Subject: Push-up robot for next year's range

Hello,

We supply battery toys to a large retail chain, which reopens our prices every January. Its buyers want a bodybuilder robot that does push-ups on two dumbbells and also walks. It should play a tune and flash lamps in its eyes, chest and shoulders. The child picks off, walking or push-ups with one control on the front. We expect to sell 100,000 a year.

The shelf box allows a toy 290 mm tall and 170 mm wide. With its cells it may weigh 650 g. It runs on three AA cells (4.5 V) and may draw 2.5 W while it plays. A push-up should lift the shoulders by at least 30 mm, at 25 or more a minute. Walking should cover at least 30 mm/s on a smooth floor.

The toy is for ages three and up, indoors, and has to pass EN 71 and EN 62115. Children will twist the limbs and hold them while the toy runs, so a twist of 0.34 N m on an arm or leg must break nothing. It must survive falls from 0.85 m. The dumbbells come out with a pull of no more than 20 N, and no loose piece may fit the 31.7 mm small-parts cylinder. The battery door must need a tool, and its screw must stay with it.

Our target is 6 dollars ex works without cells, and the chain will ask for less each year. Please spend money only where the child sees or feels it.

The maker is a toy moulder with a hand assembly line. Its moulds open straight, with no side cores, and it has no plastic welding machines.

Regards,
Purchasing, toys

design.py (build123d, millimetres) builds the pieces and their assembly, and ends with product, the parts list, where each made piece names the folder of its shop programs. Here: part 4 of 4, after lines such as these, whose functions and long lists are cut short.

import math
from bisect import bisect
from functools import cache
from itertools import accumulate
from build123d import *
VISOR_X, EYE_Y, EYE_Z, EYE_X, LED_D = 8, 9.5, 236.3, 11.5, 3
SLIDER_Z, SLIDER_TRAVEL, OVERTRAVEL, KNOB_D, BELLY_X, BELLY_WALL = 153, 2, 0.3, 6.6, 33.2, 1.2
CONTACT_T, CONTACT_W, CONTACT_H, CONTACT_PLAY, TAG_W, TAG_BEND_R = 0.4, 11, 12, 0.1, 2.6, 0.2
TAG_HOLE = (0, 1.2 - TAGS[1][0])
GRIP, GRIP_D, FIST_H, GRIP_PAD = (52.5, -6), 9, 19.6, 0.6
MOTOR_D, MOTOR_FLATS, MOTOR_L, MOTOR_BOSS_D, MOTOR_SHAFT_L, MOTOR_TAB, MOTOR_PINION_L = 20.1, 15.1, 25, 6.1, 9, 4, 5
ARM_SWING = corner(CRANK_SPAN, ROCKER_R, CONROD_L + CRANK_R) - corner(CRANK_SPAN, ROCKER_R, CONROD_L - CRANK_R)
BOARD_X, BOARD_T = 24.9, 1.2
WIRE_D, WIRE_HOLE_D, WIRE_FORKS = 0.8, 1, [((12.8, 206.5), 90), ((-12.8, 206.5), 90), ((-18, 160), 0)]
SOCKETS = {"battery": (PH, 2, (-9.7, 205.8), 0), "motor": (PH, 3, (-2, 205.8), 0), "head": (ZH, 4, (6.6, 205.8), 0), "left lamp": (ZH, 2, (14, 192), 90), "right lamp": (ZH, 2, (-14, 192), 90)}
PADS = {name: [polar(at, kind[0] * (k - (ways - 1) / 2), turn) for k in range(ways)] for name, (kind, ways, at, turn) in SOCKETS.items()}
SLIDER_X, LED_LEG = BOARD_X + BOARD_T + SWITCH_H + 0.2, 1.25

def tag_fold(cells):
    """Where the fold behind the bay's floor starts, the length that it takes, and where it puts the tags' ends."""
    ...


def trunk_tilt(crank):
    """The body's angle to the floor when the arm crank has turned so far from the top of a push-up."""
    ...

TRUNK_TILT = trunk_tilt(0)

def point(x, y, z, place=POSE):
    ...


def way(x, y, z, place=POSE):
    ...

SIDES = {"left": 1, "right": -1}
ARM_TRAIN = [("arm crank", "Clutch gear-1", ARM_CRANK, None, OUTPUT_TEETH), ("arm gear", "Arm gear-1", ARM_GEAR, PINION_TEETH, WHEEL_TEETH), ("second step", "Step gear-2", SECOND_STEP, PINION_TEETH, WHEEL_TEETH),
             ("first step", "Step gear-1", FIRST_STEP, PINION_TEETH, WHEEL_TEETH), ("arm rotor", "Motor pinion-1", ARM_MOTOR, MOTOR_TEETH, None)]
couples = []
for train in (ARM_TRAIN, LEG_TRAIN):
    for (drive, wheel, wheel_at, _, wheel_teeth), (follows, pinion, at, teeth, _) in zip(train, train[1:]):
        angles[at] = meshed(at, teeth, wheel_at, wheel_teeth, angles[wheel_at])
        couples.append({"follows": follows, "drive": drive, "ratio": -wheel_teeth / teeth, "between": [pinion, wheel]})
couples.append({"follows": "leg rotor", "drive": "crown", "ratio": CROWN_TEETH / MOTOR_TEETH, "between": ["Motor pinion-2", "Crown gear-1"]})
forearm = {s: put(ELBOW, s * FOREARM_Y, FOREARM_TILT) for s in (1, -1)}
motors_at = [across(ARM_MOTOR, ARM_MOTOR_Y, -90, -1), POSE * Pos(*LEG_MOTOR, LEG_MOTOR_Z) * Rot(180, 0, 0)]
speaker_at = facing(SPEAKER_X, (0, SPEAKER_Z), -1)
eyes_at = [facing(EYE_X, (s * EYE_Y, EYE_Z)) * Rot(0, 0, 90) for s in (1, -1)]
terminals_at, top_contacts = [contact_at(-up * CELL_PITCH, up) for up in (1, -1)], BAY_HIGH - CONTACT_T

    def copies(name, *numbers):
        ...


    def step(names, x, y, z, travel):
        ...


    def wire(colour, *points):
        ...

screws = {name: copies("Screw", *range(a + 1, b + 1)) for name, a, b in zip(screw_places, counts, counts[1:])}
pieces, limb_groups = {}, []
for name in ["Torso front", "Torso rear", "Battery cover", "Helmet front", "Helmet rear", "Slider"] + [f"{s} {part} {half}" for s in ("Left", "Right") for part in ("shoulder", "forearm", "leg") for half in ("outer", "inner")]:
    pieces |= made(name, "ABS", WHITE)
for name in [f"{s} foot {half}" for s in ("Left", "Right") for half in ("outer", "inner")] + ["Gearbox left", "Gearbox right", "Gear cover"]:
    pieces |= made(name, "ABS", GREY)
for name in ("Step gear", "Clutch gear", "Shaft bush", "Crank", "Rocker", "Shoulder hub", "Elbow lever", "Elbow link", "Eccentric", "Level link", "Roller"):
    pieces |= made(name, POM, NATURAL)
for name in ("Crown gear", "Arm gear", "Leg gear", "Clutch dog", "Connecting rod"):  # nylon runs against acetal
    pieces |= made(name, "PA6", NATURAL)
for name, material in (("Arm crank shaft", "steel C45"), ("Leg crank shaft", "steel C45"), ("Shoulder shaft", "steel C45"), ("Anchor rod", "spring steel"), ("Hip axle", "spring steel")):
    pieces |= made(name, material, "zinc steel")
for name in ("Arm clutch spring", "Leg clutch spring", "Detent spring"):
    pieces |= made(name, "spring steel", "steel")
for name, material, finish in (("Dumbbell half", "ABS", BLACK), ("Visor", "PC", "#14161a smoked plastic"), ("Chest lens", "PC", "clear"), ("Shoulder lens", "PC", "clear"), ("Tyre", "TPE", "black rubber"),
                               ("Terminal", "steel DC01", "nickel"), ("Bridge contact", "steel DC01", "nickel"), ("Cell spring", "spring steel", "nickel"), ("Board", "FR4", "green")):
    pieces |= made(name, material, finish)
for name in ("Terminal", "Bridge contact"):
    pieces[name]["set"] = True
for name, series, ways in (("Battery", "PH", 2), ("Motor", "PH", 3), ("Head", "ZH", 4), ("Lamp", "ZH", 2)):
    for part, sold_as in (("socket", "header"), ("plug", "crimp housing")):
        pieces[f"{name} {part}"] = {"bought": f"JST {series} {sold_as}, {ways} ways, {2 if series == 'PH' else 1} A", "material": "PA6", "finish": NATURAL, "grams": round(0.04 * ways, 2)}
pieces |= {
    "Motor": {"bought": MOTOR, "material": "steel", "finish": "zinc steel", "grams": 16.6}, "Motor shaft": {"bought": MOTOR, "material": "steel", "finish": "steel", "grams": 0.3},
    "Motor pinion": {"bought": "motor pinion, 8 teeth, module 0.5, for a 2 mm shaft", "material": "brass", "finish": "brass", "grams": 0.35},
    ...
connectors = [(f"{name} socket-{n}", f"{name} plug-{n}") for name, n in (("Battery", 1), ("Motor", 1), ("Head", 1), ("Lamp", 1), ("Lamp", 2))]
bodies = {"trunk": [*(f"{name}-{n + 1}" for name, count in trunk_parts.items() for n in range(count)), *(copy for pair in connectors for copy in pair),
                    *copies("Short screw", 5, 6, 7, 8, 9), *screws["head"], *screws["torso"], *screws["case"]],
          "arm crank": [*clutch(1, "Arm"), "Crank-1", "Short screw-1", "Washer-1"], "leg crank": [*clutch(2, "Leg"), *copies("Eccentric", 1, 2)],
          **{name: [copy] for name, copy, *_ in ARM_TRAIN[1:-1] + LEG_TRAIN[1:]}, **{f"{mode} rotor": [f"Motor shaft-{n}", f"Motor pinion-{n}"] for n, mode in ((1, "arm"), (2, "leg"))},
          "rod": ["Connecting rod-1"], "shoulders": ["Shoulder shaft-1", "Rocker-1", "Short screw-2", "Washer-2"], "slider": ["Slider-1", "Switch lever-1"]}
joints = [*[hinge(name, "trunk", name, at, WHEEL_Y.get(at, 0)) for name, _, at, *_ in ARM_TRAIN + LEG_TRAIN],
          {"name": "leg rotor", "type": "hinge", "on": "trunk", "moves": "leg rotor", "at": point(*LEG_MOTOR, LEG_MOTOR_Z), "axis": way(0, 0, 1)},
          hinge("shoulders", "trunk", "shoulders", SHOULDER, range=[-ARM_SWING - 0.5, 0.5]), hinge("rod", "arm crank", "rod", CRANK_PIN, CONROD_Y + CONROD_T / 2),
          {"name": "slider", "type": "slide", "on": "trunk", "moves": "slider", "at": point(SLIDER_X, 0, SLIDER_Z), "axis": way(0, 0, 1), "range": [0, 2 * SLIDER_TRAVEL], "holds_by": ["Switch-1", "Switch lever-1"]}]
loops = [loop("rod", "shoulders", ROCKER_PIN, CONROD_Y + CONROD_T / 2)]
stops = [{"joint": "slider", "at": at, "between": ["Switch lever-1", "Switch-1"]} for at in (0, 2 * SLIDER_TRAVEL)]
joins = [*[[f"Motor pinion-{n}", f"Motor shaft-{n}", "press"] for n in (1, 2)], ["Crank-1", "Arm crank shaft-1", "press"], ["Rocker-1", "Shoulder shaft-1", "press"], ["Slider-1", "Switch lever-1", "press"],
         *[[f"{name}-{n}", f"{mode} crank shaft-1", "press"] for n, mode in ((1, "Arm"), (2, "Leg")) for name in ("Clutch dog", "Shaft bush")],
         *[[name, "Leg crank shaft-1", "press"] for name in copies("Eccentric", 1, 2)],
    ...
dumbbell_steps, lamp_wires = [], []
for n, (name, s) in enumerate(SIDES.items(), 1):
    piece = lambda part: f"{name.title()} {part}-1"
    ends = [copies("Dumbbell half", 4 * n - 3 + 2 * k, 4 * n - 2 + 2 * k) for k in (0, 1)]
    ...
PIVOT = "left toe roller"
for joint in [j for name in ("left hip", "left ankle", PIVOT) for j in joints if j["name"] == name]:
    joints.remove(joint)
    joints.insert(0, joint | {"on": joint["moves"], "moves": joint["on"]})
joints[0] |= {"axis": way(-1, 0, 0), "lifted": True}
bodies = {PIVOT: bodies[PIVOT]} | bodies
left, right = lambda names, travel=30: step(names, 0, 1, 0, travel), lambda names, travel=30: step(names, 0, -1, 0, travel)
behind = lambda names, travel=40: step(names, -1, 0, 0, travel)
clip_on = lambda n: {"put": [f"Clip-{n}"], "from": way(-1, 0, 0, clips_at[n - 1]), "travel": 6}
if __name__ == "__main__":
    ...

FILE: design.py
    # Legs go on with their soles level and arms with their elbows straight, which brings the links' eyes in line with the rods.
    # Chassis, head and back are plugged in while they lie beside the open front shell; their leads' slack is then laid in. The cover slides down off its tab before it lifts.
    order = [
        *limb_groups,
        *[{"group": f"motor {n}", "steps": [{"put": [f"Motor-{n}", f"Motor shaft-{n}"]}, {"put": [f"Motor pinion-{n}"], "from": way(0, 0, 1, at), "travel": 10}]} for n, at in enumerate(motors_at, 1)],
        *[{"group": f"clutch {n}", "steps": [{"put": [f"{mode} crank shaft-1"]}, *([clip_on(1)] if n == 1 else []), left(f"Clutch dog-{n}", 35), left(f"Clutch gear-{n}"), left(f"{mode} clutch spring-1"), left(f"Shaft bush-{n}")]}
          for n, mode in ((1, "Arm"), (2, "Leg"))],
        {"group": "chassis", "steps": [
            {"put": ["Gearbox right-1"]}, left(copies("Gear pin", 1, 2, 3)), left("@clutch 1"), left("@clutch 2"), left("Leg gear-1"), left("Step gear-3"), left("@motor 1", 35), left("@motor 2"), left("Crown gear-1"),
            left("Gearbox left-1"), right(screws["case"]), right(["Gear pin-4", *copies("Step pin", 1, 2)]), right("Arm gear-1"), right("Step gear-2"), right("Step gear-1"), right("Gear cover-1"), right(copies("Short screw", 8, 9)),
            left(copies("Hip axle", 1, 2), 45), left("Anchor rod-1", 70), left("Shoulder shaft-1", 55), left(["Crank-1", "Eccentric-1"]), right("Eccentric-2"), *map(clip_on, (2, 3, 4)),
            left("Rocker-1", 35), left("Connecting rod-1"), left(copies("Washer", 1, 2)), left(copies("Short screw", 1, 2)), left("@left leg", 45), right("@right leg", 45), left("@left arm"), right("@right arm")]},
        {"group": "nape", "steps": [{"put": ["Helmet rear-1"]}, step(["Speaker-1", "Speaker cone-1", "Speaker gasket-1", "Speaker terminals-1"], 1, 0, 0, 25)]},
        {"group": "head", "steps": [{"put": ["Helmet front-1"]}, behind("Visor-1"), behind(copies("LED", 1, 2)), behind("@nape"), behind(screws["head"])]},
        {"group": "board", "steps": [{"put": ["Board-1"]}, step(["Switch-1", "Switch lever-1"], 1, 0, 0, 10), behind([header for header, _ in connectors], 10)]},
        *[{"group": f"contact {k}", "steps": [{"put": [plate]}, step(f"Cell spring-{k}", 0, 0, up, 8)]} for k, plate, up in ((1, "Bridge contact-1", -1), (2, "Bridge contact-2", 1), (3, "Terminal-2", -1))],
        {"group": "back", "steps": [{"put": ["Torso rear-1"]}, behind("Terminal-1"), *[behind(f"@contact {k}") for k in (1, 2, 3)]]},
        {"put": ["Torso front-1"]}, behind(["Chest lens-1", "Slider-1"], 50), behind("@board"), behind(copies("Short screw", 5, 6, 7)), behind([housing for _, housing in connectors]),
        behind("@chassis", 120), behind("@head", 60), behind("@back", 60), behind(screws["torso"], 50), behind(copies("Cell", 1, 2, 3), 25),
        {"put": ["Battery cover-1"], "path": [way(0, 0, -2.5), way(-15, 0, 0)]}, behind("Captive screw-1", 15), *dumbbell_steps]

    # One rail: 4.5 V from three AA cells, 0.4 A running, through the battery plug (red, black), a polarity guard and a 0.75 A resettable fuse on the board.
    # The slide switch (off in the middle) feeds the sound and light chip and turns on one motor's MOSFET (AO3400A, 5 A). Both motors hang on a 0.35 A resettable fuse, half their
    # stall current, through the motor plug: red is their common plus, orange the arm motor's return, brown the leg motor's.
    # The chip drives the speaker through a transistor (head plug, blue), and through resistors the chest LED on the board, both eyes (head plug; green, white) and each shoulder (lamp plugs; yellow, white).
    fixed = lambda colour, *points: wire(colour, *[("trunk", p if isinstance(p, list) else point(*p)) for p in points])
    from_plug = lambda name, k: [(BOARD_X - SOCKETS[name][0][4] - run, *PADS[name][k]) for run in (0, 2)]
    tag = lambda n: point(*TAG_HOLE, CONTACT_T, terminals_at[n] * tag_fold(1)[2])
    motor_tag = lambda n, end: point(end * MOTOR_TAB, MOTOR_FLATS / 2 + 1.6, 2.5 - MOTOR_L, motors_at[n])
    round_gearbox = lambda d: [(14.5, -16 - d, 206 + d), (15, -24 - d, 203), (15, -24.5 - d, 178), (10, -24.5 - d, 170), (-8, -23.5 - d, 170)]
    motor_slack = lambda d: [(12.3, -8, 202.2 + d), (12, -22, 202.2 + d), (9, -25.5, 202.2 + d), (6, -22, 202.2 + d), (6, -11, 202.2 + d)]
    up_the_neck = lambda k: [*from_plug("head", k), (9, 1.2 * k, 209), (5.3, 1.2 * k - 1, 210.8), (4, 1.2 * k - 1, 215), (3.5, 1.2 * k - 1, 222), (1, 3 * k - 4, 232), (1, 3 * k - 4, 247)]
    in_fork = lambda n: (-19.1, *WIRE_FORKS[n][0])
    cables = [
        fixed("red", *from_plug("battery", 1), *round_gearbox(0), (-17.5, -19, 167), in_fork(2), (-17.8, -17, 153), tag(0)),
        fixed("black", *from_plug("battery", 0), *round_gearbox(1), (-16.5, -22, 176), (-17.5, -21, 200), (-18.8, -16.5, 206.3), in_fork(1), in_fork(0), (-18, 16.5, 205), (-17, 16, 200.5), tag(1)),
        fixed("orange", *from_plug("motor", 0), *motor_slack(0), (4.5, -5, 201.2), (1, -3, 200), (-0.3, 3, 197), motor_tag(0, -1)),
        fixed("red", *from_plug("motor", 1), *motor_slack(0.9), (5.5, -7.8, 201), (5.8, -7.9, 198.3), motor_tag(1, -1)),
        fixed("red", motor_tag(1, -1), (3, -7.5, 196), (0, -2, 194), (-0.9, 3, 191), (-1, 5, 187), motor_tag(0, 1)),
        fixed("brown", *from_plug("motor", 2), *motor_slack(1.8), (6.6, -6.6, 202), (6.8, -6.7, 198.4), (10, -8.4, 197.7), motor_tag(1, 1)),
        *[fixed("blue", *up_the_neck(k), (-2, 3 * k - 4, 250), (-4.5, 3 * k - 3, 246), (-4.5, 2.7 * k - 1.4, 233), point(1.35 - 2.7 * k, -9, -3.8, speaker_at)) for k in (0, 1)],
        *[fixed(colour, *up_the_neck(k), (3, 3 * k - 1, 249.5), (4.5, EYE_Y + 2.5 * d, 245), (4.5, EYE_Y + 1.5 * d, 239), point(d * LED_LEG, 0, -4, eyes_at[0])) for k, colour, d in ((2, "green", -1), (3, "white", 1))],
        *[fixed(colour, point(d * LED_LEG, 0, -4, eyes_at[0]), (4, 5, EYE_Z + d * 2), (4, -5, EYE_Z + d * 2), point(d * LED_LEG, 0, -4, eyes_at[1])) for colour, d in (("green", -1), ("white", 1))],
        *lamp_wires]

    # Each motor at its best efficiency on 4.5 V; the peaks are where the clutches slip.
    MOTOR_RPM, MOTOR_TORQUE, EFFICIENCY, ARM_CLUTCH, LEG_CLUTCH = 6900, 0.0007, 0.65, 0.18, 0.08
    ARM_RATIO, LEG_RATIO = (math.prod(abs(couple["ratio"]) for couple in train) for train in (couples[:len(ARM_TRAIN) - 1], couples[len(ARM_TRAIN) - 1:]))
    product = {
        "name": "Push-up bodybuilder toy robot", "yearly": 100000, "pieces": pieces, "bodies": bodies, "joins": joins, "joints": joints, "loops": loops, "couples": couples, "stops": stops,
        "drives": [{"joint": joint, "by": [f"Motor-{n}", f"Motor shaft-{n}"], "rated": round(MOTOR_TORQUE * ratio * EFFICIENCY, 3), "peak": peak, "speed": round(6 * MOTOR_RPM / ratio)}
                   for joint, n, ratio, peak in (("arm crank", 1, ARM_RATIO, ARM_CLUTCH), ("leg crank", 2, LEG_RATIO, LEG_CLUTCH))],
        "tools": [{"on": f"{name.title()} forearm outer-1", "at": point(GRIP[0], 0, GRIP[1], forearm[s]), "payload_kg": 0.013} for name, s in SIDES.items()],
        "cables": cables, "order": order,
        "show": [{"light": True, "seconds": 0.3}, *[{"move": {"arm crank": crank, f"{PIVOT}.turn": trunk_tilt(crank) - TRUNK_TILT}, "seconds": 0.16, "steady": True} for crank in range(30, 721, 30)],
                 {"move": {"slider": 2 * SLIDER_TRAVEL, f"{PIVOT}.turn": 90 - TRUNK_TILT}, "seconds": 1}, {"move": {"leg crank": -720, f"{PIVOT}.turn": 90 - TRUNK_TILT}, "seconds": 1.7, "steady": True}],
        "spec": {"grams": 550, "volts": 4.5, "watts": 2.5,
                 "work": [{"drive": "arm crank", "by": "motor", "out": "shoulders", "travel": round(ARM_SWING), "newtons": 152, "rated": 1000 * ARM_CLUTCH}]}}
